**Kick-off: inspection robot for switchgear rooms**

Operators of substations still send people along live cabinets to read lamps and meters, look for hot spots and check doors for partial discharge. They want a robot to do these rounds: a wheeled carrier with a six-axis arm and a pan-tilt camera head. We plan 50 a year. It is a middle-priced product: cost matters, but so do a long service life and repair on site.

Needs and limits:
- It passes an 800 mm doorway and turns round in a 1.2 m aisle. With the arm folded it is at most 1,150 mm long and 1.6 m high. It weighs at most 170 kg.
- It travels at 0.8 m/s on level indoor floors, over mats and edges up to 5 mm. Rooms reach 40 °C.
- The cameras look from at least 1.2 m above the floor, all round. They read small meters and show heat.
- The arm carries 5 kg at its flange and reaches at least 800 mm from the shoulder axis to the last joint's axis. The customer's tools fit ISO 9409-1-50-4-M6. The probe and the tool camera each need their own network lead.
- People share the room. The robot notices someone ahead or behind before it touches them, stops on contact around its edge, and has a stop button on each side. The arm must not fall when power fails.
- One charge lasts five hours at 300 W. The robot recharges itself in under three hours, and has no live metal exposed away from the dock.
- The battery is exchanged on site with the robot standing on its wheels. A robot that has stopped working can be pushed out of the aisle.

Processes and suppliers are open.

---

## What an aisle of cabinets asks

The doorway and the aisle set the plan. The arm sets the loads. Its worst case is 5 kg at the flange, stretched level. The flange can then lie 784 + √(102.5² + 94²) = 923 mm from the shoulder, so the payload takes 5 × 9.81 × 0.923 = 45 N m. The links add about 69 N m (11 kg at 0.20 m, 3.5 kg at 0.65 m, 3 kg at 0.84 m). That makes 114 N m. The masses are estimates, so I allow 117.

This moment shifts the centre of mass by 117 / (155 × 9.81) = 77 mm. The casters swivel 240 mm either side of the centre line and trail by 25, which leaves 215 mm, so the robot stands safely without outriggers.

## Turning in its own length

Two driven wheels at mid-length let the body turn about its own middle, in a circle of 1.08 m. Driven wheels at the rear, 350 mm back, would need more than 1.7 m.

Four casters stop the body tipping, but six wheels on a rigid frame would leave a driven wheel hanging at a mat's edge. Sprung wheels would cure that and let the arm's base lean whenever the arm swings out. I use two unsprung rockers instead. Each carries a driven wheel and a rear caster and pivots 100 mm behind the drive axle, so the driven wheel takes about 250/350 = 71% of the rocker's load. The front casters are fixed to the frame, at the arm's end.

Each wheel has a bought 48 V gearmotor, 22 N m rated. On 160 mm tyres the pair pushes 2 × 22 / 0.08 = 550 N. Lifting the front casters over a 5 mm edge takes about 0.58 of their load, or some 280 N if they carry a third of the weight.

## A frame that stays out of the scanners' sight

Two safety laser scanners, front and rear, look through slots 33 mm high. Scanners at opposite corners would see the full circle, but the casters' swivel room, 138 mm across, fills the corners. The welded frame, mostly 4 mm steel sheet, therefore drops below the slots at both ends.

A 10 mm aluminium plate closes the frame. Eight 40 mm slotted posts carry a 12 mm deck plate, and the arm and the column bolt to that. The white walls and covers carry no structural load and come off for service.

## An arm from two joints

Buying a complete arm would save the most development. I build one so that the spares are ours and a joint can be changed on site. The two routes have not been costed against each other.

Six different joints would fit the loads more closely. Two sizes, three of each, give 150 a year of either and cut the kinds of spare joint to a third.

| Joint | Needed | Rated | Gear, average / peak |
|---|---|---|---|
| Base | acceleration only | 120 N m | 140 / 204 |
| Shoulder | 114 to 117 | 120 | 140 / 204 |
| Elbow | about 46 | 120 | 140 / 204 |
| Wrist 1 | about 9 | 13 | 14 / 36 |
| Wrist 2 | about 5 | 13 | 14 / 36 |
| Wrist 3 | off-centre tools only | 13 | 14 / 36 |

The large motor gives 1.6 N m; through 101:1 at 75% that is 121 N m. Each output turns on one crossed roller bearing, 110 or 70 mm outside. In the links, the weaker 74 × 2.5 mm forearm tube sees 21 MPa at the gear's peak torque, or 63 at a dowel hole; 6061-T6 yields at about 275.

Joints plug into one another: a flange enters a cup, a dowel clocks it, and radial countersunk screws hold it. A straight driver reaches them from outside, and a rubber band covers their heads.

## Brakes that hold, then slip

A sprung pin drops between the six teeth of a star on the motor shaft. It is small and needs 2 W. Each joint can first sink by up to 360 / 6 / 101 = 0.6°, which adds up to about 16 mm at the flange of the stretched arm.

A star fixed to the shaft would stop the rotor dead and overload the gear. So the star is squeezed between bronze rings and slips, in a large joint, at 1.5 N m, or 152 N m at the output: above the load of 117, below the gear's peak of 204. Friction of 0.15 to 0.20 spreads that from about 139 to 186 N m. Driven by the arm, the gear adds its losses: up to 186 / 0.75 = 248 N m, above its peak, so each nut has to be set by the slip measured at the output.

## Eyes on a column

An 80 mm square aluminium extrusion lifts the camera axis to 1,342 mm. A thermal and a zoom camera hang about their middles on one tilt shaft, so tilting needs little torque. Each head axis has a small stepper and a 50:1 worm drive. The worm's lead angle is 3.8°, so it holds without a brake. Play in the teeth is about ±0.07°, and an encoder on each output reads the true aim.

## Power that slides out sideways

A 48 V, 40 Ah pack holds 1,920 Wh, or 6.4 h at 300 W. It lies across the frame on two acetal rails. Under the floor it would need a lift to change, so it leaves through a door in the left skirt: three screws, the leads of the door's light and bumper, the battery plug, two more screws, and it slides out.

Two plated copper strips at the front take 20 A from the dock. A relay keeps the plus strip dead until it senses the dock. A hand socket charges a flat robot.

## Leads through the joints, and beside them

A power pair and a bus cable run through the joints' hollow shafts, from board to board; only the bus cable goes on through the last one, to a socket at the tool. The wrist joints' tubes are 9 mm inside, and the first two already hold three 2 mm leads. The tool's two 4.5 mm network leads do not fit beside them, so they run in a 20 mm conduit outside the arm, with a slack loop behind it. The column's core carries the head's leads. Those of the stop buttons run down beside it, and through its foot and the deck plate.

## Made fifty at a time

Flat and folded work is laser-cut, since fifty sets a year do not pay for press tools. Joint housings and elbow are cast in A356 and milled where they fit; milling such hollow shapes from solid would waste most of the block. Rotor shafts, output flanges and motor cases are turned. The deck covers are vacuum-formed ABS. Motors, strain wave gears, bearings, sensors and controllers are bought.

## Building and mending

The frame is welded, then gets rockers, wheels, the straps that back the skirts, scanners and skirts. The stop buttons come with the column's front cover. The chassis plate follows with electronics and deck plate, then column, walls, deck covers and head. The arm is coupled on the bench and set on its foot complete. Before a wheel is changed, its strap comes off by two screws from below. In service the deck covers are unscrewed, lifted and slid off sideways, and the fuses for dock, hand socket and brake release are changed from outside at the rear.

## Against the brief

- Doorway: met, 684 mm over the bumper.
- Aisle: met, 1.08 m with the arm folded.
- Length: met, 1,021 mm. Height: met, 1,389 mm, and 1,438 at the worst camera tilt.
- Mass: 150 kg estimated; to be weighed.
- Speed: met, 1.0 m/s at 120 rpm.
- 5 mm edges: the bumper clears the floor by 22 mm; grip to be tested. A 1:12 ramp is out: at its foot the rear bumper would drop 26 mm and scrape.
- 40 °C: to be tested, above all the shut camera head.
- Camera height and all-round view: met, 1,342 mm and ±180° of pan.
- Reading meters and showing heat: to be tested.
- Payload: not shown. Estimated masses leave only 3 N m, or 2.5%, at the shoulder, so the links have to be weighed and, if too heavy, lightened. A 5 kg load must have its centre within about 60 mm of the flange. Both motor sizes need a heat test at 40 °C, above all the small ones, whose rating is high for their size.
- Reach: met, 886 mm. Tool flange: met, four M6 on a 50 mm circle. Network leads: met, two.
- People ahead and behind: seen by the scanners; the stopping distance is to be tested. A wedge at the middle of each side stays unseen. That is a miss: the arm could strike someone there, so each side needs a presence sensor that stops the arm, and the wheels too unless the arm is folded, since a door frame would also trip it; its range in a narrow aisle has to be worked out.
- Contact stop: met for sensing, missed at speed. From 0.8 m/s, even braking at 3 m/s² takes 107 mm, and the bumper is 12 mm thick. It has to be deeper, or the robot slower near people. A bumper that stopped 45 mm short of each axle would miss 90 mm at each driven wheel, so its lengths run on to the skirts' seam, 1 mm apart, and switch right to their ends. The floor plate has a gap there for the wheel, and the right skirt's free end, 124 mm long, would give way by about 9 mm at 100 N. A steel strap across the gap, half a millimetre behind the skirts, bends by less than 0.1 mm at that push.
- Stop buttons: met, one on each side of the column, 1,000 mm above the floor. In the skirts they would sit at 148 mm, where a person must stoop, and stand 1 mm farther out than the bumper, where a wall alongside could press one first. The column takes longer leads.
- Arm on power failure: at rest, holds after sinking up to about 16 mm; slip torque to be tested. Caught moving, it slips on; how far, and the speed that allows, have to be worked out.
- Run time: met with a new pack, 6.4 h before losses. At 80% capacity it is 5.1 h, so the losses and the age at which to replace the pack have to be worked out. Charging: 40 / 20 = 2 h plus the slow finish; to be tested.
- Exposed live metal: met, through the relay, unless its contact welds; it needs a monitored one.
- Battery exchange: met. The pack weighs 17 kg.
- Pushing: missed with a flat battery or a failed wheel driver, since the rear button opens the wheel brakes through the drivers. A flat robot has to be charged at the hand socket first. The gearmotors therefore need brakes with a mechanical hand release, worked from outside; its lever, its pull and the room for them, with only 26 mm between the motors' ends, have to be worked out.
- Service life: not shown; that of gears, brakes and flexing leads has to be worked out.
- Cost: not costed.

The model that follows has no side sensors, hand release, deeper bumper or monitored charge relay. All four hold up its release, though a lower speed near people can stand in for the bumper: the sensors, bumper and relay protect people, and without the hand release a dead robot can block your aisle.

design.py (build123d, millimetres) builds the pieces and their assembly, and ends with product, the parts list, where each made piece names the folder of its shop programs. Its other words: bodies: what moves as one, the first standing still; joins: how the copies of a body hold; joints: a tree, each at 0 in the pose drawn; stops: copies that meet at the end of a range; couples: gears, screws, belts and cables; rolls: how it runs on the floor; cables: drawn only; order: each copy with the way it comes from, and how far; show: about six seconds of the product at work; along: threaded on before the wire is fixed; yearly: how many are made in a year; spec: the ratings, loads, sizes and flows of such a product; drives: what moves each axis; tools: tool points with their payload. Part 1 of 5:

FILE: design.py
"""Switchgear room inspection robot: wheeled carrier, six-axis arm and pan-tilt camera head."""

import functools
import math
from collections import defaultdict
from types import SimpleNamespace as Size

from build123d import *


# ---------------------------------------------------------------- threads and fits
PITCH = {2: 0.4, 2.5: 0.45, 3: 0.5, 4: 0.7, 5: 0.8, 6: 1.0, 8: 1.25, 12: 1.75}
CORE = {2: 1.6, 2.5: 2.05, 3: 2.5, 4: 3.3, 5: 4.2, 6: 5.0, 8: 6.8, 12: 10.2}
CLEAR = {2: 2.4, 2.5: 2.9, 3: 3.4, 4: 4.5, 5: 5.5, 6: 6.6, 8: 9.0}
CAP_HEAD = {2: 3.8, 2.5: 4.5, 3: 5.5, 4: 7.0, 5: 8.5, 6: 10.0, 8: 13.0}
COUNTERBORE = {3: 6.0, 4: 7.5, 5: 9.5, 6: 11.0, 8: 14.0}
SUNK, SUNK_UNDER = 2.24, 0.2  # head of a countersunk screw, in diameters; how far it lies under a face that something slides on
SLIP, TIGHT, GLUE, RING_GRIP, RING_SLIP = 0.04, 0.04, 0.06, 0.01, 0.01  # on the diameter
LEAD = 0.4  # lead-in chamfer
EDGE_BREAK = 0.25  # on cut sheet that a hand can meet
BALL_BEARINGS = {"688": (8, 16, 5, 10.6), "6802": (15, 24, 5, 17.9), "6804": (20, 32, 7, 23.8), "6805": (25, 37, 7, 28.8)}  # bore, outside, width, inner ring

# ---------------------------------------------------------------- arm
ARM_Y, ARM_Z = -312, 420  # middle of the foot's seat
SHOULDER_H, UPPER_ARM, FOREARM, ELBOW_OFFSET, FLANGE_REACH = 122, 408, 376, 121.5, 94
SWING, UPPER_RISE, FORE_RISE, WRIST_TIP, TOOL_TURN = 4.5, 25, 37, 7, -8
ARM_RANGE, GEAR_RATIO = 175, 100
RIM_SLANT = 12  # the caps' seam rises toward the side port
# Side-entry screw terminals, Phoenix MKDS 3 (24 A, to 2.5 mm2), PT 1,5 (17.5 A, to 1.5 mm2) and MPT 0,5 (6 A, to 0.5 mm2): pitch, depth, and the wire's height.
# A driver board lists each with its radius, its angle, and the way its mouths face
MKDS, PT, MPT = (5.08, 11.2, 6.5), (3.5, 7.6, 3), (2.54, 6.2, 3)
SIGNAL_PLUG, LEAD_ARCH, LEAD_BEND = 6.3, 7.5, 3.1  # over a driver board: a mated JST SH plug, and the power leads' turn into the cable tube; their bends, in diameters

# A joint module: z runs from its output face to its cap
LARGE = Size(
    name="Large", barrel=116, wall=4, start=11, rim=117, top=146, blend=8,
    port=110, face=68.5, mid=72, face_wall=11, pocket=6, pocket_r=41, ribs=10, rib=3.5, corner=3.5, way=20,
    boss=40, boss_h=4, cup=100, bolts=16, bolt=4, bolt_length=12, pin_r=46,
    gear=25, screw=4, spline_screws=16, brim_screws=12, ring=85, ring_z=9, ring_h=10, ring_pilot=68, ring_circle=77, ring_screw=25, flex=63, flex_wall=0.8,
    race=88, bearing=110, bearing_z=21, bearing_circle=102, bearing_screw=40, brim_z=43, brim_h=4,
    case_flange=5, case=91, case_end=95.5, shelf=92, shelf_h=9, shelf_bored=True, seal=(30, 42, 6),
    stator=85, stator_z=59, stack=23, air=57, ball="6805", ball_z=3.5, wave_seat=28, wave_end=24, key=(3, 10), star_seat=24, flat=11.2, hollow=20.5,
    plate=91, plate_h=1.5, plate_pilot=8, plate_screw=8, radial_screws=True, star=23.5, tube=19, tube_wall=1, magnet=30, posts=38, board=98, upper_post=20,
    friction=33, brake_spring=(24.5, 31, 0.45, 4), bearing_spring=(33.5, 37, 0.3, 4), lead_hole=6.5, lead_r=35, phase=2, lead=3.2, lead_lean=5,
    terminals={"tube power": (MKDS, 36, 148, 328), "port power": (MKDS, 39, 323, 53), "motor": (PT, 39, 35, 302), "wrist power": (PT, 36, 92, 272)},  # only the elbow uses the last
    rated=120, peak=204, speed=150)  # 1.6 N m through the gear at 75%; the gear bears 140 on average and 204 at peak
SMALL = Size(
    name="Small", barrel=78, wall=3.5, start=8, rim=84, top=110, blend=5,
    port=74, face=49.5, mid=53, face_wall=9, pocket=4, pocket_r=25, ribs=8, rib=3, corner=2.5, way=14,
    boss=26, boss_h=3, cup=66, bolts=8, bolt=3, bolt_length=10, pin_r=29,
    gear=14, screw=3, spline_screws=8, brim_screws=8, ring=50, ring_z=7, ring_h=6, ring_pilot=38, ring_circle=44, ring_screw=16, flex=36, flex_wall=0.5,
    race=54, bearing=70, bearing_z=14.5, bearing_circle=64, bearing_screw=30, brim_z=29.5, brim_h=2.5,
    case_flange=4, case=50, case_end=62, shelf=57, shelf_h=8, shelf_bored=False, seal=(18, 26, 4),
    stator=38, stator_z=44, stack=12, air=25, ball="6802", ball_z=3, wave_seat=16.5, wave_end=18, key=(2, 6), star_seat=14, flat=6.4, hollow=11,
    plate=56, plate_h=7, plate_pilot=1.5, plate_screw=12, radial_screws=False, star=12.5, tube=10, tube_wall=0.5, magnet=16, posts=24, board=64, upper_post=12,
    friction=20, brake_spring=(14.5, 18.5, 0.3, 3), bearing_spring=(21.5, 24, 0.2, 3), lead_hole=4, lead_r=15.3, phase=1.2, lead=2, lead_lean=0,
    terminals={"tube power": (PT, 25, 148, 328), "port power": (PT, 25.5, 324, 52), "motor": (MPT, 25, 37, 303)},
    rated=13, peak=36, speed=180)  # 0.23 N m through the gear at 60%; the gear bears 14 on average and 36 at peak
PIN, PIN_L, PIN_DEPTH, PIN_LOCK_Z, TUBE_PIN_L = 4, 12, 7, -3.5, 8  # dowels that clock the couplings and the tubes
PIN_SOCKET, PIN_FLOAT = PIN_L - PIN_DEPTH + 1, 0.5  # depth of a dowel's seat in a plug; how much longer than wide an output flange's slot is
SINK_ROOM = 1  # a shoulder round a cup stands back for the countersink
STATOR_SLOTS, STAR_TEETH, ROTOR_FLOAT, SPRING_SET = 18, 6, 1, 0.3  # a wave spring is drawn SPRING_SET higher than it sits
PLATE_SCREW_EDGE, PLATE_HUB_WALL = 4.5, 4  # a brake plate's radial screws, from the motor case's end; its hub round the rear bearing
# The rotor's rear bearing is fixed both ways and takes the gear's thrust; the front one slides in the output flange on a wave spring
BEARING_LIP, CLIP_T, CLIP_WALL, CLIP_LAND, CLIP_GROOVE = 1, 1, 1.7, 1.5, (0.5, 1.1)  # the groove's depth and width
# The brake's star slips between two bronze rings. A nut on a long, soft spring sets it to 1.5 N m (small: 0.2): above the joint's rated torque, below the gear's peak
STAR_GAP, FRICTION_T, STAR_T, BRAKE_SPRING_H, BRAKE_SPRING_TURNS = 0.5, 1.5, 2, 3.5, 5
BRAKE_NUT_H, BRAKE_NUT_PITCH, BRAKE_NUT_TRAVEL, DISC_STEP = 3.5, 0.75, 1, 0.5  # the nut's travel each way; the shoulder under the encoder disc
STAR_Z = STAR_GAP + FRICTION_T
BRAKE_NUT_Z = STAR_Z + STAR_T + FRICTION_T + BRAKE_SPRING_H
DISC_SEAT = BRAKE_NUT_Z + BRAKE_NUT_H + BRAKE_NUT_TRAVEL
DISC_RISE, MAGNET_RISE, LOWER_POST, BOARD_T, TUBE_OVER = 16, 17.5, 23, 1.6, 4  # above the brake plate; the cable tube above the board
MAGNET_H, SENSOR_OUT = 4, 1.5  # the output encoder's ring, and how far outside its rim the chip's middle lies
POST_ANGLE, BRAKE_ANGLE, READER_ANGLE, LEAD_ANGLE = 60, 120, 240, 25
BRAKE_EAR, READER_EAR, EAR_T = 9.5, 8.5, 2  # screws of the brake solenoid and the read head
for j in (LARGE, SMALL):
    j.cup_h, j.bolt_z = j.start - 0.5, j.ring_z / 2
    j.case_z = j.brim_z + j.brim_h
    j.shelf_z = j.case_z + j.case_flange
    j.plate_top, j.plate_t = j.case_end + j.plate_h, j.plate_h + j.plate_pilot
    j.rear_z = j.plate_top - BEARING_LIP - BALL_BEARINGS[j.ball][2]
    j.plate_circle = (j.case + j.stator) / 2
    j.board_z = j.plate_top + LOWER_POST
    j.cap_seat = j.board_z + BOARD_T + j.upper_post
    j.brake_r, j.reader_r = j.star + 9, j.star + 6
    edge = j.board / 2 - 6.5  # the driver board's signal sockets (radius, angle), all on its top
    j.sockets = {"tube bus": (edge, 210), "port bus": (edge, 270), "brake": (edge - 1, BRAKE_ANGLE), "encoder": (edge - 1, READER_ANGLE)}

FOOT_D, FOOT_FLANGE, FOOT_CIRCLE, FOOT_H = 168, 22, 146, SHOULDER_H - LARGE.mid
ADAPTER_T, FOOT_WAY = 5, 50
UPPER_TUBE, UPPER_WALL, COLLAR_END, COLLAR_GRIP = 86, 5, 27, 25
FORE_TUBE, FORE_WALL, WRIST_COLLAR_END, FORE_GRIP = 74, 2.5, 12, 20
ELBOW_END, ELBOW_DROP, ELBOW_LIP = 88, ELBOW_OFFSET - LARGE.mid, 4
UPPER_LENGTH, FORE_LENGTH = UPPER_ARM - 2 * (LARGE.face + COLLAR_END), FOREARM - ELBOW_END - SMALL.face - WRIST_COLLAR_END
END_H, END_D, END_SEAM_Z, END_SOCKET_Z, END_SOCKET_ANGLE = FLANGE_REACH - SMALL.mid, 77, -8, -20, -45
TOOL_D, TOOL_CIRCLE, TOOL_RECESS, TOOL_PIN = 63, 50, 31.5, 6  # ISO 9409-1-50-4-M6

# ---------------------------------------------------------------- body outline: a shallow vee at each end
HALF_W, APEX, FLANK, NOSE_R, CORNER_R = 330, 506, 12.5, 300, 70
SKIN, TAB_R = 2, 2  # sheet of the white covers, and the inner radius of its tabs
BUMPER_Z, BUMPER_H, BUMPER_T = 22, 26, 12  # its halves meet at the skirts' seam
STRAP_L, STRAP_TOP, STRAP_SCREW = 148, 46, (303, 84)  # it backs the skirts at a driven wheel: length and top of its upright leg, and its screws
SKIRT_Z, LEDGE_Z, SLOT_END, SLOT_SLANT, SKIRT_SEAM, SEAM = 26, 145, 262, 40, 40, 0.5
CHASSIS_Z, CHASSIS_T = 178, 10
CHASSIS_TOP = CHASSIS_Z + CHASSIS_T
INSET_T, INSET_LOW, INSET_HIGH, INSET_TOP = 3, 247, 192, 132  # the black panel's half widths at the bumper and at its top
SKIRT_SCREW_X, SKIRT_SCREW_Z, SKIRT_SIDE_Y = 252, 60, (-96, 235)
DOOR_Y, DOOR_SCREW, DOOR_EARS, DOOR_EAR = -287, 12, (-200, 20), 20  # the battery door in the left skirt: its front seam, the screws beside that, and its two ears
LIGHT_X, LIGHT_Z, LIGHT_H, SIDE_LIGHT_Y, SIDE_LIGHT_Z, LEDS, LENS_R, LENS_H = 135, 118, 9, (-135, 30), 155, 18, 8, 0.7
# The contacts lie in the black panel, behind the bumper's whole travel; each has a tail that is bent back to its lead
CONTACT_L, CONTACT_H, CONTACT_T, CONTACT_Z, CONTACT_PITCH, CONTACT_Y, CONTACT_TAIL, CONTACT_BOLT = 140, 19, 3, (64, 90), 40, -486, 33, 24
BLOCK_X, BLOCK_Z, BLOCK_BACK, BLOCK_SCREW_X, BLOCK_SINK, BLOCK_TAB = 64, (52, 102), -473, 22, 8, (90, 84)  # the floor's tab: width and top
PORT_Y, PORT_Z, PORT_X, FLAP_OPEN = (-238, -112), (52, 102), 306, 103
STOP_Y, STOP_Z, STOP_LEAD, PANEL_HOLE = 313, 1000, (59, 10), 22.3  # stop buttons on the column's sides; x and diameter of their leads' holes; 22 mm panel holes, also for the main switch
WALL_TOP, WALL_SEAM, WALL_TAB = 417, 250, 36
WALL_EDGE = [(-272, CHASSIS_TOP), (-168, 336, 45), (WALL_SEAM, 292), (365, 368)]  # lower edge of the white wall along the side (y, z)
OVAL_W, OVAL_H, OVAL_Z = 45, 110, 296
WAIST_X, WAIST_Y, WAIST_T = 300, (-300, 440), 1.5
DECK_TOP, DECK_EDGE, DECK_BEVEL, COVER_T = 445, 423, 19, 3
DECK_SEAT = DECK_TOP + 0.08  # the formed sheet comes out a little thicker than drawn
CHANNEL_MOUTH, CHANNEL_END, CHANNEL_END_Y, CHANNEL_DRAFT = 151, 104, -110, 4  # floor of the sunk channel: half widths at y = -APEX and at its end
DECK_SCREW_PITCH, DECK_FLANK_X, DECK_SCREW_INSET, NOSE_SCREW = 223, 164, 25, (-12, -480)
DECK_PADS = [(0, 0)] + [(side * x, y) for x, y in ((170, 0), (110, 130), (200, -215), (150, 245)) for side in (1, -1)]  # they carry the covers
ANTENNA_X, ANTENNA_Y, ANTENNA_H = 211, 318, 180
GLAND_AT, GLAND_H, CONDUIT, CONDUIT_BEND = (-22, -75), 18, 20, 68
CONDUIT_LOOP = ((-16, 180, 0), (106, 180, 60), (22, -150, 8))  # slack for the arm's whole reach, behind the upper arm

# ---------------------------------------------------------------- chassis
FLOOR_Z, FRAME_T, FLOOR_INSET = 28, 4, 4  # the floor's edge backs the skirt behind the bumper
CLINCH = {5: (6.4, 8.7, 2), 6: (8.7, 11, 4)}  # self-clinching nuts: shank, body, height
FLOOR_TOP = FLOOR_Z + FRAME_T
WEB_X, WEB_Y, WEB_FLANGE, CROSS_Y = 165, 389, 34, (-389, -58, 385)
SIGHT_Y, SIGHT_Z = 336, LEDGE_Z - SKIN  # beyond SIGHT_Y the frame stays under the scanners' plane, so that they see all that the slots allow
FRAME_SCREW_X, FRAME_SCREW_Y = 148, (-305, -110, 110, 280)
WHEEL_D, WHEEL_W, WHEEL_X, HUB_D, HUB_L = 160, 50, 256, 120, 28
AXLE_Z, GEARBOX, GEARBOX_PILOT, GEARBOX_CIRCLE, WHEEL_SHAFT, KEY_W, KEY_TO = WHEEL_D / 2, 80, 60, 70, 20, 6, 12.8
ROCKER_X, ROCKER_T, ROCKER_SWING, PIVOT_Y, PIVOT_D, PIVOT_TUBE = 235, 10, 5, 100, 20, 36
PIVOT_X, BUSH_D, BUSH_L, BUSH_FLANGE = (171, 251), 24, 20, 1.5
STOP_PIN_AT, STOP_PIN_D = (200, 104), 20
CASTER_X, CASTER_Y, CASTER_H, CASTER_D, CASTER_TRAIL, CASTER_HOLES, CASTER_T, CASTER_ROOM = 240, 350, 95, 75, 25, 35, 4, 138
SHELF, SHELF_T, GUSSET_PITCH, RIB_W = 100, 8, 44, 26
# The battery lies across the frame, and slides out to the left on two rails, between the front caster and the wheel
BATTERY, BATTERY_Y, BATTERY_PLAY, RAIL, RAIL_T, RAIL_X, RAIL_SCREWS = (520, 166, 122), -174, 0.5, 20, 3, 300, (-280, -100, 100, 280)
BATTERY_Z, TRIM_L, TRIM_T = FLOOR_TOP + RAIL_T, 150, 2.5
BATTERY_EAR, BATTERY_EAR_T, BATTERY_EAR_Z, BATTERY_EAR_BOLT, BATTERY_EAR_SCREWS = (48, 21, 18), 2, 132, 13, (16, 40)  # its leg, foot and height
PLUG, PLUG_AT, PLUG_IN = (16, 50, 36), (-BATTERY[0] / 2 - 10, -165, 132), 20  # where it enters the battery's socket, and how far
PLUG_POLES, POLE_D, POLE_L = 16, 6, 12  # the socket's pins lie deep in its shroud
GROMMET, GROMMET_Y, GROMMET_Z = 12, (-34, -14), 151  # the battery's and the charging socket's leads pass the side webs
SCANNER_Y, SCANNER_Z, SCANNER_W, SCANNER_HEAD, BRACKET_T = -432, 90, 76, 64, 4
DECK_PLATE_Z, DECK_PLATE_T, POST = 403, 12, 40
DECK_PLATE_TOP, LIFTING_EYES = DECK_PLATE_Z + DECK_PLATE_T, [(side * 265, y) for y in (-215, 245) for side in (1, -1)]  # for M12 eyebolts, DIN 580, to lift it for transport
POSTS = [(side * x, y) for x, y in ((105, -362), (105, -240), (240, 0), (112, 340)) for side in (1, -1)]
FAN, FAN_PITCH, FAN_X, FAN_Z, SWITCH_Z, RELEASE_X = 80, 71.5, 150, 290, 300, 88
FUSE_X, FUSE_Z, FUSE_DEPTH = -44, {"dock": SWITCH_Z - 40, "socket": SWITCH_Z, "release": SWITCH_Z + 40}, 50  # panel fuse holders beside the main switch
# electrical units: width, length, height, and where they stand
UNITS = {"Wheel driver": ((40, 130, 90), FLOOR_TOP, [(112, 270), (-112, 270)]), "Converter": ((60, 130, 45), FLOOR_TOP, [(-54, 270)]),
         "Contactor": ((44, 44, 58), FLOOR_TOP, [(10, 225), (10, 320)]), "Return bar": ((50, 24, 26), FLOOR_TOP, [(62, 182)]),
         "Charge relay": ((40, 42, 50), FLOOR_TOP, [(62, 348)]),
         "Arm controller": ((220, 270, 130), CHASSIS_TOP, [(0, -50)]), "Computer": ((110, 170, 62), CHASSIS_TOP, [(-225, -150)]),
         "Router": ((90, 130, 30), CHASSIS_TOP, [(-225, 135)]), "Safety controller": ((70, 110, 90), CHASSIS_TOP, [(225, -150)])}
UNIT_EAR, UNIT_EAR_T, LEAD_X, BUMPER_LEADS = 14, 2, 68, {"front": (1, -250), "door": (-1, -120), "rear": (-1, 125)}
BODY_BOARD, BODY_BOARD_AT, BOARD_POST = (80, 110), (225, 130), 10
BODY_SOCKETS = {name: (x, 13 * (k - 3)) for x, names in (
    (-32, ("computer", "front light", "left light", "router", "arm", "rear light", "supply")),
    (32, ("safety", "right light", "bus", "charge", "stop", "left fan", "right fan"))) for k, name in enumerate(names)} | {"head": (0, -48)}

# ---------------------------------------------------------------- column
COLUMN_W, COLUMN_Y, COLUMN_SHOULDER, COLUMN_SEAM, COLUMN_TOP = 95, (238, 415), 14, 345, 1243  # half width; nose and back; how far the front falls back at the sides
COLUMN_RADII = (250, 35, 18)  # nose, front corners, rear corners
CORE_Y, CORE_W, CORE_PORT, COLUMN_FOOT_T, COLUMN_CAP_T, COLUMN_CAP_STEP = 340, 80, 29, 15, 20, 11
COLUMN_BOLTS, COVER_SCREW_Y = (68, 55), (310, 375)
COLUMN_PLUG, COLUMN_PLUG_AT = 12, (COLUMN_W, 323, 1188)  # a blanked hole in the right side
COVER_SCREW_Z = (DECK_PLATE_TOP + COLUMN_FOOT_T / 2, COLUMN_TOP - COLUMN_CAP_T + COLUMN_CAP_STEP / 2)
PANEL_Z, PANEL_T, PANEL_WIDTHS = (995, 1217), 2, (92, 84, 62)

# ---------------------------------------------------------------- head; z from the column's top, y from the pan axis
HEAD_Y, TILT_Z, PAN_RANGE, TILT_RANGE = 352, 99, 180, 90
PEDESTAL, PEDESTAL_H, PEDESTAL_FLANGE, PEDESTAL_FLANGE_T, PEDESTAL_SCREWS = 88, 32, 118, 7, 51
HEAD_X, HEAD_SPAN, HEAD_R, HEAD_Z, HEAD_BEVEL = 57, (-60, 82), 16, (37, 51, 140, 145), 10  # underside, floor, lid, top
HEAD_SIDE_WALL, HEAD_WALL, HEAD_PORT, LID_POCKET = 7, 3, 9, 3
# The cameras hang about their middles: at any pan and tilt they pass over the pedestal's flange and screws
POD, POD_X, POD_R, POD_WALL, POD_SPAN, POD_PORT, FACE_T, BACK_T = 88, 110, 10, 3.5, (-68, 68), 37, 5, 4
SHIELD_W, SHIELD_SPAN, SHIELD_LOW, SHIELD_T = 100, (-76, 84), 21, 1.5
THERMAL_Z, THERMAL_D, PILOT_LAMP_Z, ZOOM_Z, ZOOM_D, LAMP_AT, LAMP_D, WIPER_AT = -6, 32, 30, -9, 46, (18, 28), 15, (31, -26)
# the head's mechanism
WORM_MODULE, WORM_TEETH, WORM_D, WORM_FACE, WHEEL_FACE, WHEEL_HUB, WORM_AXIS_H = 0.8, 50, 12, 16, 6, 9, 24
WORM_BEARINGS, WORM_GRIP = (-20, 15), 0.008  # along the worm: where each bearing begins; their seats are k6
ADJUSTER, ADJUSTER_PITCH, ADJUSTER_NOSE = 17, 1, 2  # the threaded plug that takes the end play out of the worm's bearings
COUPLING, COUPLING_L, COUPLING_HUB, COUPLING_Z = 12, 19, 6, 22.5
WORM_CENTRES = (WORM_MODULE * WORM_TEETH + WORM_D) / 2
WORM_LEAD, WORM_HELIX, WORM_BACKLASH = math.pi * WORM_MODULE, math.degrees(math.atan(WORM_MODULE / WORM_D)), 0.05
STEPPER, STEPPER_L, STEPPER_HOLES, STEPPER_PILOT, STEPPER_SHAFT, STEPPER_SHAFT_L = 35, 28, 13, 22, 5, 15
MOUNT_NOSE, MOUNT_Y, MOUNT_FACE = -26, 22, 50  # along the worm: the mount's far end, where its flange begins, and the motor's seat
MOUNT_RAIL, MOUNT_FOOT, MOUNT_T, MOUNT_PILLOW = 14, 5, 6, 11  # its rail's height and half width, the thickness of flange and motor plate, and the radius round its bearings
MOUNT_SCREWS, MOUNT_TAPS = (12, 32), (-10, 38)  # through its flange into the head's floor for pan; through the head's wall into its foot for tilt
PAN_WELL, PAN_HUB, PAN_LOW, TILT_SHAFT, TILT_END, POD_HUB, POD_SPIGOT = 9, 40, 13, 15, 79, 40, 22
PAN_WHEEL_Z, TILT_WHEEL_X = HEAD_Z[1] + WORM_AXIS_H, WORM_AXIS_H + HEAD_SIDE_WALL - HEAD_X
PAN_TOP, SHAFT_FLAT, HUB_SCREW = HEAD_Z[1] + 1, 6.9, 5  # top of the pan bearings; flats under the set screws; a camera hub's screw, from the bearing
PAN_WAY, TILT_WAY, TILT_WAY_LEAN = 10, 9, 45  # the cameras' leads pass the pan post, and enter the tilt shaft from above and behind
# Between a clip and the tilt shaft they lie in a free loop, which rolls as the head tilts and keeps a radius of 14 or more
LOOP_CLIP, LOOP_POST, LOOP_BUNDLE, LOOP_CLIP_REACH = (-8, 32), 30, 6.5, (9, 6.5)  # the bundle's middle, beside and over the clip's seat
LOOP_BACK, LOOP_TOP, LOOP_X = 70, 129, 12
ENCODER, ENCODER_H, ENCODER_EARS, ENCODER_EAR_T = 32, 12, 25, 6  # on the pan post and the tilt shaft
HEAD_BOARD, HEAD_BOARD_Y = (84, 30), -41.5
BRIDGE_VIAS, BRIDGE_VIA_PITCH = (2, 5), 1.2  # they take a stepper bridge's heat from its exposed pad into the ground plane
HEAD_SOCKETS = {name: (x, 11) for name, x in (("tilt", -27.5), ("pan encoder", -18.5), ("thermal", -10.5), ("supply", -2), ("zoom", 7.5), ("tilt encoder", 17), ("pan", 26))}

# ---------------------------------------------------------------- tool; z out of the tool flange
TOOL_T, PROBE_AT, AMPLIFIER_AT, CAMERA_AT, CAMERA_LEAN, CAMERA_RIB, GUIDE_AT = 6, (40, 22), (76, -38), (94, 10), 28, 5, (0, 56)
STEM_NECK, STEM_BODY, PROBE_D, PROBE_L, AMPLIFIER, AMPLIFIER_PLUG = (12, 22), (23, 34), 30, 96, (28, 52), 30  # the amplifier passes over wrist 2
CLAMP_W, UPPER_CLAMP, FORE_CLAMP, HOLDER_OUT = 20, 150, 105, 44  # band clamps: width, places along the tubes, and the conduit's distance from them


# ================================================================ features
def polar(radius, angle, *z):
    return (radius * math.cos(math.radians(angle)), radius * math.sin(math.radians(angle)), *z)


def ring_of(circle, count, z, first=0):
    """Points on a bolt circle."""
    return [polar(circle / 2, first + 360 * k / count, z) for k in range(count)]


def corners(x, y, z, at=(0, 0)):
    return [(at[0] + sx * x, at[1] + sy * y, z) for sx, sy in ((1, 1), (-1, 1), (-1, -1), (1, -1))]


def outline(points, plane=Plane.XY):
    """A flat face through points (u, v) or (u, v, corner radius)."""
    with BuildSketch() as sketch:
        turning = sum(a[0] * b[1] - a[1] * b[0] for a, b in zip(points, [*points[1:], points[0]]))
        Polygon(*[p[:2] for p in (points if turning > 0 else points[::-1])], align=None)
        for u, v, *radius in points:
            if radius and radius[0]:
                fillet(sketch.vertices().sort_by_distance((u, v, 0))[0], radius[0])
    return plane * sketch.sketch


def turned(points, mode=Mode.ADD):
    """Revolves the outline (radius, z) about Z."""
    revolve(outline(points, Plane.XZ), Axis.Z, mode=mode)


def sleeve(bore, outside, z0, z1, edge=0.0, mode=Mode.ADD):
    """A plain ring or disc about Z, its edges broken."""
    a, b, e = bore / 2, outside / 2, edge
    inner = [(a + e, z1), (a, z1 - e), (a, z0 + e), (a + e, z0)] if a and e else [(a, z1), (a, z0)]
    outer = [(b - e, z0), (b, z0 + e), (b, z1 - e), (b - e, z1)] if e else [(b, z0), (b, z1)]
    turned(inner + outer, mode)


def block(x0, x1, y0, y1, z0, z1, radius=0, mode=Mode.ADD):
    """A box between two corners, its upright edges rounded."""
    extrude(outline([(x0, y0, radius), (x1, y0, radius), (x1, y1, radius), (x0, y1, radius)], Plane.XY.offset(z0)), z1 - z0, dir=(0, 0, 1), mode=mode)


def rod(at, along, d, length, mode=Mode.ADD):
    add(Solid.make_cylinder(d / 2, length, Plane(at, z_dir=along)), mode=mode)


def drill(points, along, d, depth, thread=0, sink=0, bore=None, ream=False):
    """Holes from points, along a direction. thread: how deep d is tapped; sink: a countersink's diameter; bore: a counterbore's (diameter, depth)."""
    r = d / 2
    wall = [(bore[0] / 2, 0), (bore[0] / 2, bore[1]), (r, bore[1])] if bore else [(sink / 2, 0), (r, sink / 2 - r)] if sink else [(r, 0)]
    wall += [(r, thread), (CORE[d] / 2, thread), (CORE[d] / 2, depth)] if 0 < thread < depth else [(r, depth)]
    bit = Solid.revolve(outline([(0, 0), *wall, (0, depth)], Plane.XZ).face(), 360, Axis.Z)
    add([Plane(p, z_dir=along).location * bit for p in points], mode=Mode.SUBTRACT)


def tap(points, along, d, depth, through=False):
    """Tapped holes; a blind one is drilled three pitches deeper than its thread."""
    drill(points, along, d, depth if through else depth + 3 * PITCH[d], thread=depth)


def strip(points, thickness, plane=Plane.XY):
    """Section of a bent sheet. points (u, v, bend radius) follow its right-hand face; the metal lies to their left."""
    faces = []
    for shift in (0, thickness):
        line = []
        for k, (u, v, *radius) in enumerate(points):
            here = Vector(u, v)
            come = (here - Vector(*points[k - 1][:2])).normalized() if k else None
            go = (Vector(*points[k + 1][:2]) - here).normalized() if k + 1 < len(points) else come
            come = go if come is None else come
            left = Vector(-come.Y - go.Y, come.X + go.X) / (1 + come.dot(go))
            spot = here + left * shift
            line.append((spot.X, spot.Y, radius[0] - math.copysign(shift, come.cross(go).Z) if radius and 0 < k < len(points) - 1 else 0))
        faces.append(line)
    return outline(faces[0] + faces[1][::-1], plane)


def break_edges(part):
    """Breaks the cut edges on both faces of a sheet piece, but for the holes that screws and buttons fill. The flat blank is too large to tumble, and is brushed."""
    beside = defaultdict(list)
    for face in part.faces():
        for edge in face.edges():
            beside[edge].append(face)
    rims, seen = [], set()
    for _ in range(2):
        skin = [max((face for face in part.faces() if face not in seen), key=lambda face: face.area)]
        for face in skin:
            for edge in face.edges():
                other = next(f for f in beside[edge] if f != face)
                if face.normal_at(edge @ 0.5).dot(other.normal_at(edge @ 0.5)) < 0.999:
                    rims += [] if edge.is_closed and edge.length < math.pi * (PANEL_HOLE + 1) else [edge]
                elif other not in skin:
                    skin.append(other)
        seen.update(skin)
    chamfer(rims, EDGE_BREAK)


UP, DOWN, RIGHT, LEFT, BACK, FRONT = (0, 0, 1), (0, 0, -1), (1, 0, 0), (-1, 0, 0), (0, 1, 0), (0, -1, 0)


# ================================================================ standard parts
def make_screw(standard, d, length):
    """ISO 4762 cap, ISO 7380 button, ISO 10642 countersunk or ISO 4026 set screw."""
    r, tip = d / 2, 0.12 * d
    shank = [(0, -length), (r - tip, -length), (r, tip - length)]
    head = {"ISO4762": [(r, 0), (CAP_HEAD.get(d, 0) / 2, 0), (CAP_HEAD.get(d, 0) / 2, 0.9 * d), (CAP_HEAD.get(d, 0) / 2 - 0.1 * d, d), (0, d)],
            "ISO7380": [(r, 0), (0.95 * d, 0), (0.95 * d, 0.1 * d), (0.72 * d, 0.37 * d), (0.42 * d, 0.55 * d), (0, 0.55 * d)],
            "ISO10642": [(r, r - SUNK * r), (SUNK * r, 0), (0, 0)]}.get(standard, [(r, 0), (0, 0)])
    with BuildPart() as screw:
        turned(shank + head)
        with BuildSketch(Plane.XY.offset(head[-1][1])):
            RegularPolygon({"ISO4762": 0.39, "ISO4026": 0.25}.get(standard, 0.31) * d, 6, major_radius=False)
        extrude(amount=-0.45 * d, mode=Mode.SUBTRACT)
    return screw.part


def make_standoff(d, length):
    """Hexagon standoff, male at the bottom and female at the top."""
    with BuildPart() as standoff:
        with BuildSketch():
            RegularPolygon(CAP_HEAD[d] / 2, 6, major_radius=False)
        extrude(amount=length)
        sleeve(0, d, -2 * d, 0)
        sleeve(0, d, length - 2.5 * d, length, mode=Mode.SUBTRACT)
    return standoff.part


def make_clinch_nut(d):
    shank, body, height = CLINCH[d]
    with BuildPart() as nut:
        turned([(d / 2, -0.9), (shank / 2, -0.9), (shank / 2, 0), (body / 2, 0), (body / 2, height), (d / 2, height)])
    return nut.part


def make_edge_bush(d, length=5):
    """It lines the mouth of a hole of diameter d at z = 0, and reaches up into it."""
    r = (d + TIGHT) / 2
    with BuildPart() as bush:
        turned([(r - 0.6, -0.8), (r + 0.7, -0.8), (r + 0.7, 0), (r, 0), (r, length - 1), (r - 0.2, length), (r - 0.6, length)])
    return bush.part


def make_lead_bush(j):
    """It lines the whole way of the motor's phases through the brake plate."""
    return make_edge_bush(j.lead_hole, j.plate_t)


def make_dowel(d, length):
    with BuildPart() as dowel:
        sleeve(0, d, 0, length, d / 10)
    return dowel.part


def make_ball_ring(number, inner):
    bore, outside, width, race = BALL_BEARINGS[number]
    with BuildPart() as ring:
        sleeve(*((bore, race) if inner else (race + 0.2, outside)), 0, width, 0.3)
    return ring.part


def make_wave_spring(bore, outside, thickness, waves, height, turns=1):
    """It is squeezed between z = 0 and height. Its turns lie crest to crest, each drawn as a closed ring"""
    touch = 0.05
    rise = (height + SPRING_SET - touch) / turns
    swing = (rise + touch - thickness) / 2
    with BuildPart() as spring:
        for turn in range(turns):
            middle, narrower = swing + turn * rise - SPRING_SET / 2, 0.2 * (turn % 2)
            rims = [Edge.make_spline([polar(d / 2, 45 * k / waves, middle + swing * math.cos(math.pi * (k / 4 + turn))) for k in range(2, 8 * waves + 2)], periodic=True)
                    for d in (bore + narrower, outside - narrower)]
            add(Solid.extrude(Face.make_surface_from_curves(*rims), (0, 0, thickness)))
    return spring.part


def make_lip_seal(bore, outside, width):
    a, b = bore / 2, outside / 2
    with BuildPart() as seal:
        turned([(b, 0), (b, width - 0.4), (b - 0.4, width), (a + 1, width), (a + 0.6, 0.6 * width), (a, 0.3 * width), (a, 0.2 * width), (a + 1, 0),
                (a + 1.8, 0), (a + 1.8, width - 1.2), (b - 1.2, width - 1.2), (b - 1.2, 0)])
    return seal.part


# ================================================================ arm: the coupling between two modules
# A flange is a plug in the cup of a port. A dowel clocks it, and countersunk screws under the seam band hold it.
# They stand radially, not in keyholes, so that a straight driver tightens them
def port_plane(j):
    """The ribbed face of a housing's side port, looking outward."""
    return Plane((j.face, 0, j.mid), x_dir=DOWN, z_dir=RIGHT)


def bolt_ring(j, diameter):
    """Where each screw of a coupling passes a diameter, and the way it points."""
    angles = [(k + 0.5) * 360 / j.bolts for k in range(j.bolts)]
    return [(polar(diameter / 2, angle, j.bolt_z), polar(-1, angle, 0)) for angle in angles]


def port_pocket(j):
    """One of the pockets between the ribs of a port face; it lies on +x."""
    with BuildSketch() as pocket:
        Circle(j.pocket_r)
        Circle(j.boss / 2 + j.rib, mode=Mode.SUBTRACT)
        apex = j.rib / 2 / math.sin(math.pi / j.ribs)
        x, y = polar(j.cup, 180 / j.ribs)
        Polygon((apex, 0), (apex + x, -y), (apex + x, y), align=None, mode=Mode.INTERSECT)
        fillet(pocket.vertices(), j.corner)
    return pocket.sketch


def cup_outline(j):
    """Outline (radius, z) of a port, from its rim down to the recess for the flange's boss."""
    r = j.cup / 2
    return [(r + LEAD, j.cup_h), (r, j.cup_h - LEAD), (r, 0), (j.boss / 2, 0)]


def port_holes(j, plane, outside, pin_hole=PIN_DEPTH + 0.5):
    """Seats of the screws' heads, the dowel's hole, and the thread for the set screw that locks the dowel, from a radius outside."""
    for at, along in bolt_ring(j, j.port):
        drill([plane.from_local_coords(at)], plane.from_local_coords(along) - plane.origin, CLEAR[j.bolt], (j.port - j.cup) / 2 + 0.2, sink=j.bolt * SUNK)
    drill([plane.from_local_coords((-j.pin_r, 0, 0))], -plane.z_dir, PIN, pin_hole, ream=True)
    tap([plane.from_local_coords((-outside, 0, PIN_LOCK_Z))], plane.x_dir, 4, outside - j.pin_r)


def ribbed_port(j, plane, outside):
    """The cup of a casting, its ribbed floor and the cable way behind it."""
    depth = j.boss_h + 0.5
    section = outline([(0, j.cup_h), *cup_outline(j), (j.boss / 2, -depth), (0, -depth)], Plane.XZ)
    add(plane.location * Solid.revolve(section.face(), 360, Axis.Z), mode=Mode.SUBTRACT)
    for k in range(j.ribs):
        extrude(plane.location * Rot(0, 0, 360 * k / j.ribs) * port_pocket(j), -j.pocket, mode=Mode.SUBTRACT)
    drill([plane.from_local_coords((0, 0, -depth))], -plane.z_dir, j.way, j.face_wall - depth + 2)
    port_holes(j, plane, outside, j.face_wall + 0.5)


def plug_outline(j, top):
    """Outline (radius, z) of a flange's rim."""
    r = (j.cup - SLIP) / 2
    return [(r - LEAD, 0), (r, LEAD), (r, top)]


def pin_slot(j):
    """It lies along the radius: the cup alone centres the flange, and the dowel only clocks it"""
    with BuildSketch() as slot:
        with Locations((-j.pin_r, 0)):
            SlotCenterToCenter(PIN_FLOAT, PIN + SLIP)
    return slot.sketch


def plug_holes(j, slotted=False):
    for at, along in bolt_ring(j, j.cup - SLIP):
        tap([at], along, j.bolt, j.bolt_length - (j.port - j.cup) / 2 + 2 * PITCH[j.bolt])
    if slotted:
        extrude(pin_slot(j), PIN_SOCKET, mode=Mode.SUBTRACT)
    else:
        drill([(-j.pin_r, 0, 0)], UP, PIN, PIN_SOCKET, ream=True)


def make_band(j):
    with BuildPart() as band:
        sleeve(j.port - 2, j.port + 2 * j.wall - 2, 0, j.cup_h)  # it is stretched over the cup
    return band.part


# ================================================================ arm: housing and cap
def rim_plane(j, lift=0):
    return Plane((0, 0, j.rim + lift), x_dir=(math.cos(math.radians(RIM_SLANT)), 0, math.sin(math.radians(RIM_SLANT))),
                 z_dir=(-math.sin(math.radians(RIM_SLANT)), 0, math.cos(math.radians(RIM_SLANT))))


def housing_skin(j, stock=0):
    """Barrel and side port, blended, with a low lens-shaped pad on each cheek."""
    r = j.barrel / 2
    with BuildPart() as pads:
        sleeve(0, j.barrel + 1.6, j.start - stock, j.mid)
        rod((0, -j.barrel, j.start - 0.3 * r), BACK, 1.7 * r, 2 * j.barrel, Mode.INTERSECT)
    with BuildPart() as skin:
        add(Solid.make_cylinder(r, j.top + 20, Plane((0, 0, -10), x_dir=LEFT, z_dir=UP)))
        add(Solid.make_cylinder(j.port / 2, j.face + 2 * j.cup_h, Plane((0, 0, j.mid), x_dir=DOWN, z_dir=RIGHT)))
        fillet(skin.edges().filter_by(GeomType.BSPLINE), j.blend)
        block(-j.barrel, j.face + j.cup_h + stock, -j.barrel, j.barrel, j.start - stock, 2 * j.top, mode=Mode.INTERSECT)
        add(pads.part)
        split(bisect_by=rim_plane(j, stock), keep=Keep.BOTTOM)
    return skin.part


def housing_room(j, stock=0):
    """The cored inside: gear seat, shelf, motor room, and the hollow behind the port face"""
    shelf_top, inside = j.shelf_z + j.shelf_h, j.barrel / 2 - j.wall
    with BuildPart() as port:
        rod((0, 0, j.mid), RIGHT, j.port - 2 * j.wall, j.face - j.face_wall)
        sleeve(0, j.barrel, 0, shelf_top, mode=Mode.SUBTRACT)
        block(0, j.face, -0.27 * j.barrel, 0.27 * j.barrel, 0, shelf_top, mode=Mode.SUBTRACT)
    with BuildPart() as room:
        seat, floor = j.bearing / 2 - stock, j.shelf_z - stock
        shelf = j.shelf / 2 - (stock if j.shelf_bored else 0)  # it is bored where the motor case passes it closely
        mouth = [(seat, -5)] if stock else [(seat + LEAD, -5), (seat + LEAD, j.start), (seat, j.start + LEAD)]
        turned([(0, -5), *mouth, (seat, floor, stock), (shelf, floor), (shelf, shelf_top), (inside, shelf_top, 2), (inside, j.top), (0, j.top)])
        add(port.part)
    return room.part


def spline_ring(j, z):
    return ring_of(j.ring_circle, j.spline_screws, z)


def brim_ring(j, z):
    return ring_of(j.bearing_circle, j.brim_screws, z, 180 / j.brim_screws)


def make_housing(j):
    with BuildPart() as housing:
        add(housing_skin(j))
        add(housing_room(j), mode=Mode.SUBTRACT)
        ribbed_port(j, port_plane(j), j.port / 2 + 1)
        tap(brim_ring(j, j.shelf_z), UP, j.screw, j.shelf_h, through=True)
    return housing.part


def post_ring(j, z):
    return ring_of(2 * j.posts, 3, z, POST_ANGLE)


def make_cap(j):
    r, low, wall, crown = j.barrel / 2, j.rim - j.barrel / 4, 2.5, j.barrel / 16
    with BuildPart() as bead:
        sleeve(j.barrel - 2 * wall, j.barrel + 1, low, j.top - crown)
        split(bisect_by=rim_plane(j, 0.8 * crown), keep=Keep.BOTTOM)
    with BuildPart() as lip:  # it centres the cap in the barrel
        sleeve(j.barrel - 2 * j.wall - 4, j.barrel - 2 * j.wall - 1, low, j.top - crown)
        split(bisect_by=rim_plane(j, -2), keep=Keep.TOP)
        split(bisect_by=rim_plane(j, 2), keep=Keep.BOTTOM)
    with BuildPart() as cap:
        turned([(0, j.top), (r - 1.6 * crown, j.top), (r - 1.6 * crown - 0.01 + 1, j.top - 1), (r - 1.6, j.top - 1, crown), (r - 0.2, low), (r - j.wall - 2, low),
                (r - j.wall - 2, j.top - wall - 1, crown / 2), (r - 2 * crown, j.top - wall - 1), (r - 2 * crown - 1, j.top - wall), (0, j.top - wall)])
        add(bead.part)
        split(bisect_by=rim_plane(j, 0.3), keep=Keep.TOP)
        add(lip.part)
        for x, y, z in post_ring(j, j.cap_seat):
            rod((x, y, z), UP, 9, j.top - z - 1.5)
        drill(post_ring(j, j.top), DOWN, CLEAR[3], j.top - j.cap_seat, bore=(6.4, 2.4))
    return cap.part


# ================================================================ arm: inside a module
def make_output_flange(j):
    _, outside, width, _ = BALL_BEARINGS[j.ball]
    pilot, seat, tube, top = (j.ring_pilot - SLIP / 2) / 2, (outside + RING_SLIP) / 2, (j.tube + GLUE) / 2, j.ball_z + width
    bore, boss, floor = j.tube / 2 - j.tube_wall, j.boss / 2 - 0.5, j.ball_z - ROTOR_FLOAT
    with BuildPart() as flange:
        turned([(bore, -j.boss_h), (boss - LEAD, -j.boss_h), (boss, LEAD - j.boss_h), (boss, 0), *plug_outline(j, j.ring_z), (pilot, j.ring_z), (pilot, top - 0.3), (pilot - 0.3, top),
                (seat + LEAD, top), (seat, top - LEAD), (seat, floor), (tube, floor), (tube, 1 - j.boss_h), (bore, 1 - j.boss_h)])
        plug_holes(j, slotted=True)
        drill(spline_ring(j, 0), UP, CLEAR[j.screw], j.ring_z, bore=(COUNTERBORE[j.screw], j.screw + 0.2))
    return flange.part


def make_cable_tube(j):
    with BuildPart() as tube:
        sleeve(j.tube - 2 * j.tube_wall, j.tube, 1 - j.boss_h, j.board_z + TUBE_OVER)
    return tube.part


def make_tube_bush(j):
    """It carries the cable tube's far end in the driver board, beside the chip that reads the magnet ring."""
    a, b = (j.tube + SLIP) / 2, (j.tube + 2 + TIGHT) / 2
    with BuildPart() as bush:
        turned([(a + 0.3, -1), (b - 0.3, -1), (b, -0.7), (b, BOARD_T), (b + 1, BOARD_T), (b + 1, BOARD_T + 1), (a, BOARD_T + 1), (a, -0.7)])
    return bush.part


def make_rigid_ring(j):
    """Circular spline of the strain wave gear."""
    top, recess = j.ring_z + j.ring_h, j.ball_z + BALL_BEARINGS[j.ball][2] + 0.3
    with BuildPart() as ring:
        sleeve(j.flex + 0.2, j.ring, j.ring_z, top, 0.3)
        turned([(0, j.ring_z), (j.ring_pilot / 2 + 0.3, j.ring_z), (j.ring_pilot / 2, j.ring_z + 0.3), (j.ring_pilot / 2, recess), (0, recess)], Mode.SUBTRACT)
        drill(spline_ring(j, j.ring_z), UP, CLEAR[j.screw], j.ring_h)
    return ring.part


def wave_start(j):
    return j.ball_z + BALL_BEARINGS[j.ball][2] + 1.2


def make_flexspline(j):
    r, t, web, rim = j.flex / 2, j.flex_wall, j.brim_z + j.brim_h / 2, (j.bearing - SLIP) / 2
    with BuildPart() as hat:
        turned([(r - t, wave_start(j)), (r, wave_start(j)), (r, web - t / 2), (j.shelf / 2, web - t / 2), (j.shelf / 2, j.brim_z), (rim, j.brim_z), (rim, j.case_z),
                (j.shelf / 2, j.case_z), (j.shelf / 2, web + t / 2), (r - t, web + t / 2)])
        drill(brim_ring(j, j.brim_z), UP, CLEAR[j.screw], j.brim_h)
    return hat.part


def make_wave_generator(j):
    r, z0, z1, bore = j.flex / 2 - j.flex_wall - 0.05, wave_start(j), wave_start(j) + j.ring_h - 1, j.wave_seat / 2
    with BuildPart() as plug:
        turned([(bore, z0), (0.74 * r, z0), (0.74 * r, z0 + 1), (0.93 * r, z0 + 1), (0.93 * r, z0), (r, z0), (r, z1), (0.93 * r, z1), (0.93 * r, z1 - 1),
                (0.74 * r, z1 - 1), (0.74 * r, z1), (bore + 4, z1), (bore + 4, j.wave_end), (bore + 0.3, j.wave_end), (bore, j.wave_end - 0.3)])
        block(0, bore + 0.5 * j.key[0], -(j.key[0] + SLIP) / 2, (j.key[0] + SLIP) / 2, z0, j.wave_end, mode=Mode.SUBTRACT)
    return plug.part

def make_roller_ring(j, inner):
    """A ring of the crossed roller bearing; the rollers are drawn as a ridge on the inner one, whose recess centres the circular spline."""
    r, z0, middle, v = j.race / 2, j.ring_z + j.ring_h, (j.bearing_z + j.brim_z) / 2 - 1, j.screw - 1
    with BuildPart() as ring:
        if inner:
            recess = (j.ring + SLIP / 2) / 2
            turned([(j.ring_pilot / 2, z0), (recess, z0), (recess, z0 - 1.2), (recess + 0.3, z0 - 1.5), (r, z0 - 1.5), (r, middle - v), (r + v, middle), (r, middle + v), (r, j.brim_z - 1.5), (j.ring_pilot / 2, j.brim_z - 1.5)])
            drill(spline_ring(j, z0), UP, j.screw, 3 * j.screw)
        else:
            r, rim = r + 0.05, (j.bearing - SLIP) / 2
            turned([(r, j.bearing_z), (rim, j.bearing_z), (rim, j.brim_z), (r, j.brim_z), (r, middle + v), (r + v, middle), (r, middle - v)])
            drill(brim_ring(j, j.bearing_z), UP, CLEAR[j.screw], j.brim_z - j.bearing_z)
    return ring.part


def plate_screws(j, diameter):
    """Where each radial screw of a brake plate passes a diameter, and the way it points."""
    return [(polar(diameter / 2, angle, j.case_end - PLATE_SCREW_EDGE), polar(-1, angle, 0)) for angle in range(0, 360, 120)]


def make_motor_case(j):
    """The brake plate's screws pass through a thin wall into the plate's pilot, or go into the end of a thick one."""
    shaft, seal, width = j.seal
    rim, seat, lip = (j.bearing - 3 * SLIP) / 2, (j.stator + GLUE) / 2, j.case_z + width
    with BuildPart() as case:
        turned([(seal / 2 + LEAD, j.case_z), (rim, j.case_z), (rim, j.shelf_z - 0.6), (rim - 0.6, j.shelf_z), (j.case / 2, j.shelf_z), (j.case / 2, j.case_end - LEAD),
                (j.case / 2 - LEAD, j.case_end), (seat + LEAD, j.case_end), (seat, j.case_end - LEAD), (seat, j.stator_z), (seat - 1.2, j.stator_z), (seat - 1.2, lip + 1.5),
                (shaft / 2 + 2, lip + 1.5), (shaft / 2 + 2, lip), (seal / 2, lip), (seal / 2, j.case_z + LEAD)])
        drill(brim_ring(j, j.case_z), UP, CLEAR[j.screw], j.case_flange)
        if j.radial_screws:
            for at, along in plate_screws(j, j.case):
                drill([at], along, CLEAR[3], (j.case - j.stator) / 2 + 0.2, sink=3 * SUNK)
        else:
            tap(ring_of(j.plate_circle, 3, j.case_end), DOWN, 3, 8)
    return case.part


def make_stator(j):
    end, width = 4, math.pi * (j.air + 2) / STATOR_SLOTS - 1
    with BuildPart() as stator:
        sleeve(j.air, j.stator, j.stator_z, j.stator_z + j.stack, 0.3)
        with BuildSketch(Plane.XY.offset(j.stator_z - end)):
            with PolarLocations((j.air + j.stator - 3) / 4, STATOR_SLOTS):
                Rectangle((j.stator - j.air) / 2 - 3.5, width)
        extrude(amount=j.stack + 2 * end)
    return stator.part


def make_rotor(j):
    with BuildPart() as rotor:
        sleeve(j.seal[0] + GLUE, j.air - 0.8, j.stator_z - 0.5, j.stator_z + j.stack + 0.5, 0.3)
    return rotor.part


def key_seat(j):
    """The floor of the shaft's keyway, under the wave generator."""
    return Plane((j.wave_seat / 2 - 0.6 * j.key[0], 0, (wave_start(j) + j.wave_end) / 2), x_dir=UP, z_dir=RIGHT)


def make_key(j):
    """DIN 6885 A."""
    with BuildPart() as key:
        with BuildSketch():
            SlotOverall(j.key[1], j.key[0])
        extrude(amount=j.key[0])
    return key.part


def make_rotor_shaft(j):
    """The star's seat ends in a fine thread for the brake nut."""
    bore, _, width, race = BALL_BEARINGS[j.ball]
    journal, wave, main, star, hollow = (bore + RING_GRIP) / 2, (j.wave_seat - SLIP) / 2, j.seal[0] / 2, j.star_seat / 2, j.hollow / 2
    collar, under, step, end, c = j.stator_z + j.stack + 0.5, j.rear_z - CLIP_T - 2, j.plate_top, j.plate_top + DISC_RISE + 1, 0.3
    disc, seat = star - DISC_STEP - GLUE / 2, j.plate_top + DISC_SEAT
    with BuildPart() as shaft:
        turned([(hollow, j.ball_z), (journal - c, j.ball_z), (journal, j.ball_z + c), (journal, j.ball_z + width), (wave - 0.2, j.ball_z + width), (wave, j.ball_z + width + 0.6),
                (wave, j.wave_end), (main - c, j.wave_end), (main, j.wave_end + 1), (main, collar), (main + 1.5, collar), (main + 1.5, under),
                (race / 2 - c, under), (race / 2 - c, j.rear_z), (journal, j.rear_z), (journal, step - 0.5), (journal - 0.15, step), (star, step),
                (star, seat - 0.15), (star - 0.15, seat), (disc, seat), (disc, end - c), (disc - c, end), (hollow, end)])
        block(j.flat - GLUE, main, -main, main, step, end, mode=Mode.SUBTRACT)
        with BuildSketch(key_seat(j)):
            SlotOverall(j.key[1], j.key[0])
        extrude(amount=j.key[0], mode=Mode.SUBTRACT)
    return shaft.part


def ear_points(ear, radius=0, angle=0, z=EAR_T):
    return [tuple(Vector(radius, side * ear, z).rotate(Axis.Z, angle)) for side in (1, -1)]


def make_brake_plate(j):
    """It holds the rotor's rear bearing between a lip and a retaining ring."""
    _, outside, width, race = BALL_BEARINGS[j.ball]
    pilot, seat, lip, low = j.stator / 2, (outside + RING_SLIP) / 2, (outside + race) / 4, j.case_end - j.plate_pilot
    hub_z = j.rear_z - CLIP_T - CLIP_LAND
    hub = [(outside / 2 + PLATE_HUB_WALL, z) for z in (hub_z, low)] if hub_z < low else []
    with BuildPart() as plate:
        turned([(seat + LEAD, hub_z), *hub, (pilot - LEAD, low), (pilot, low + LEAD), (pilot, j.case_end), (j.plate / 2, j.case_end), (j.plate / 2, j.plate_top - LEAD),
                (j.plate / 2 - LEAD, j.plate_top), (lip, j.plate_top), (lip, j.rear_z + width), (seat, j.rear_z + width), (seat, hub_z + LEAD)])
        sleeve(0, outside + 2 * CLIP_GROOVE[0], j.rear_z - CLIP_T, j.rear_z - CLIP_T + CLIP_GROOVE[1], mode=Mode.SUBTRACT)
        if j.radial_screws:
            for at, along in plate_screws(j, j.stator):
                tap([at], along, 3, j.plate_screw - (j.case - j.stator) / 2 + 2 * PITCH[3])
        else:
            drill(ring_of(j.plate_circle, 3, j.plate_top), DOWN, CLEAR[3], j.plate_t, sink=3 * SUNK)
        tap(post_ring(j, j.plate_top), DOWN, 3, j.plate_t if j.posts < pilot else j.plate_h, through=True)
        tap(ear_points(BRAKE_EAR, j.brake_r, BRAKE_ANGLE, j.plate_top), DOWN, 3, j.plate_t, through=True)
        tap(ear_points(READER_EAR, j.reader_r, READER_ANGLE, j.plate_top), DOWN, 2, 4.8)
        drill([polar(j.lead_r, LEAD_ANGLE, j.plate_top)], DOWN, j.lead_hole, j.plate_t)
    return plate.part


def make_brake_star(j):
    with BuildPart() as star:
        with BuildSketch():
            Circle(j.friction / 2)
            with PolarLocations(j.star / 2, STAR_TEETH):
                RectangleRounded(j.star, 0.3 * j.star, 1)
            Circle(j.star_seat / 2 + 0.11, mode=Mode.SUBTRACT)
        extrude(amount=STAR_T)
    return star.part


def make_friction_ring(j):
    """The shaft's flat drives it."""
    with BuildPart() as ring:
        with BuildSketch():
            Circle(j.friction / 2)
            Circle(j.star_seat / 2 + GLUE, mode=Mode.SUBTRACT)
            with Locations((j.flat + 1, 0)):
                Rectangle(2, 0.65 * j.star_seat)
        extrude(amount=FRICTION_T)
    return ring.part


def make_retaining_ring(j):
    groove = BALL_BEARINGS[j.ball][1] + 2 * CLIP_GROOVE[0]
    return make_washer(groove - 2 * CLIP_WALL, groove, CLIP_T)


def make_thrust_collar(j):
    """It carries the lower friction ring, and holds the rear bearing's inner ring on the shaft's shoulder."""
    bore, _, _, race = BALL_BEARINGS[j.ball]
    a, neck, b = (bore + 2 * SLIP) / 2, race / 2 - 0.3, j.friction / 2 - 0.4
    with BuildPart() as collar:
        turned([(a, -BEARING_LIP), (neck, -BEARING_LIP), (neck, -BEARING_LIP / 2), (b, -BEARING_LIP / 2), (b, STAR_GAP), (a, STAR_GAP)])
    return collar.part


def make_brake_nut(j):
    """A pin spanner turns it by its four holes; a set screw in the one over the shaft's flat locks it."""
    a, b, c = j.star_seat / 2, j.brake_spring[1] / 2, 0.3
    with BuildPart() as nut:
        turned([(a, 0), (b, 0), (b, BRAKE_NUT_H - c), (b - c, BRAKE_NUT_H), (a, BRAKE_NUT_H)])
        for angle in range(0, 360, 90):
            tap([polar(b, angle, BRAKE_NUT_H / 2)], polar(-1, angle, 0), 2, b - a + 0.5, through=True)
    return nut.part


def make_brake_solenoid():
    """Its sprung pin points along -x, and is drawn pulled back."""
    with BuildPart() as solenoid:
        block(-6, 8, -6, 6, 0, 10)
        block(-3.5, 3.5, -BRAKE_EAR - 3, BRAKE_EAR + 3, 0, EAR_T, 2)
        rod((-6, 0, STAR_Z + STAR_T / 2), LEFT, 4, 2.2)
        drill(ear_points(BRAKE_EAR), DOWN, CLEAR[3], EAR_T)
    return solenoid.part


def make_encoder_disc(j):
    with BuildPart() as disc:
        sleeve(j.star_seat - 2 * DISC_STEP, j.star_seat + 3, DISC_SEAT, DISC_RISE)
        sleeve(j.star_seat - 2 * DISC_STEP, 2 * j.star - 1, DISC_RISE, DISC_RISE + 1)
    return disc.part


def make_read_head():
    with BuildPart() as head:
        block(-4.5, 4.5, -5.5, 5.5, 0, DISC_RISE + 3.5)
        block(-9, 0, -4, 4, DISC_RISE - 2.2, DISC_RISE + 3.5)
        block(-9, -5.5, -4, 4, DISC_RISE - 0.6, DISC_RISE + 1.6, mode=Mode.SUBTRACT)
        block(-3, 3, -READER_EAR - 2.5, READER_EAR + 2.5, 0, EAR_T, 1)
        drill(ear_points(READER_EAR), DOWN, CLEAR[2], EAR_T)
    return head.part


def make_magnet_ring(j):
    with BuildPart() as ring:
        sleeve(j.tube + GLUE, j.magnet, 0, MAGNET_H, 0.2)
    return ring.part


def driver_outline(j):
    """Leads come up to the sockets through the notches in its edge."""
    with BuildSketch() as board:
        Circle(j.board / 2)
        Circle(j.tube / 2 + 1, mode=Mode.SUBTRACT)
        with Locations((j.board / 2, 0)):
            Circle(j.way / 2, mode=Mode.SUBTRACT)
        with Locations(polar(j.board / 2, BRAKE_ANGLE), polar(j.board / 2, READER_ANGLE)):
            Circle(2.5, mode=Mode.SUBTRACT)
    return board.sketch


def make_driver_board(j):
    with BuildPart() as board:
        extrude(driver_outline(j), BOARD_T)
        drill(post_ring(j, BOARD_T), DOWN, 3.2, BOARD_T)
    return board.part


# ================================================================ arm: foot, links and end piece
def foot_bolts(z):
    return ring_of(FOOT_CIRCLE, 4, z, 45)


def foot_pins(z):
    return ring_of(FOOT_CIRCLE, 2, z)


def make_foot():
    """Its port face lies at z = 0."""
    j, r, deck, depth = LARGE, FOOT_D / 2, FOOT_FLANGE - FOOT_H, LARGE.boss_h + 0.5
    with BuildPart() as foot:
        turned([(42, -FOOT_H), (r - 1, -FOOT_H), (r, 1 - FOOT_H), (r, deck - 3), (r - 3, deck), (64, deck), (60, deck + 4), (58, -2), (57, -SINK_ROOM),
                (j.port / 2, -SINK_ROOM), (j.port / 2, j.cup_h), *cup_outline(j), (j.boss / 2, -depth), (16, -depth), (16, -12), (42, -12)])
        port_holes(j, Plane.XY, 58.5)
        drill(foot_bolts(deck), DOWN, CLEAR[8], FOOT_FLANGE, bore=(COUNTERBORE[8], 8.5))
        drill(foot_pins(deck), DOWN, 6, FOOT_FLANGE, ream=True)
    return foot.part


def make_adapter():
    with BuildPart() as adapter:
        with BuildSketch():
            Circle(FOOT_D / 2)
            Circle(FOOT_WAY / 2, mode=Mode.SUBTRACT)
            with Locations(*foot_bolts(0), *foot_pins(0)):
                Circle(CLEAR[8] / 2, mode=Mode.SUBTRACT)
        extrude(amount=ADAPTER_T)
    return adapter.part


def make_upper_collar():
    j, grip, end = LARGE, UPPER_TUBE / 2 - UPPER_WALL - 0.1, COLLAR_END + COLLAR_GRIP
    with BuildPart() as collar:
        turned([(14, 0), *plug_outline(j, j.start), (j.port / 2 + 1, j.start), (j.port / 2 + 1, j.start + 3), (UPPER_TUBE / 2 + 2, COLLAR_END), (grip, COLLAR_END),
                (grip, end - 1), (grip - 1, end), (grip - 3.5, end), (grip - 3.5, 6), (14, 6)])
        plug_holes(j)
        drill([(grip, 0, COLLAR_END + COLLAR_GRIP / 2)], LEFT, PIN, 3.7, ream=True)
    return collar.part


def tube_pins(outside, length, grip):
    """Two dowels clock a bonded tube on its spigots"""
    return [(outside / 2, 0, z) for z in (grip / 2, length - grip / 2)]


def make_arm_tube(outside, wall, length, grip):
    with BuildPart() as tube:
        sleeve(outside - 2 * wall, outside, 0, length)
        drill(tube_pins(outside, length, grip), LEFT, PIN, wall + 0.2, ream=True)
    return tube.part


def make_upper_tube():
    return make_arm_tube(UPPER_TUBE, UPPER_WALL, UPPER_LENGTH, COLLAR_GRIP)
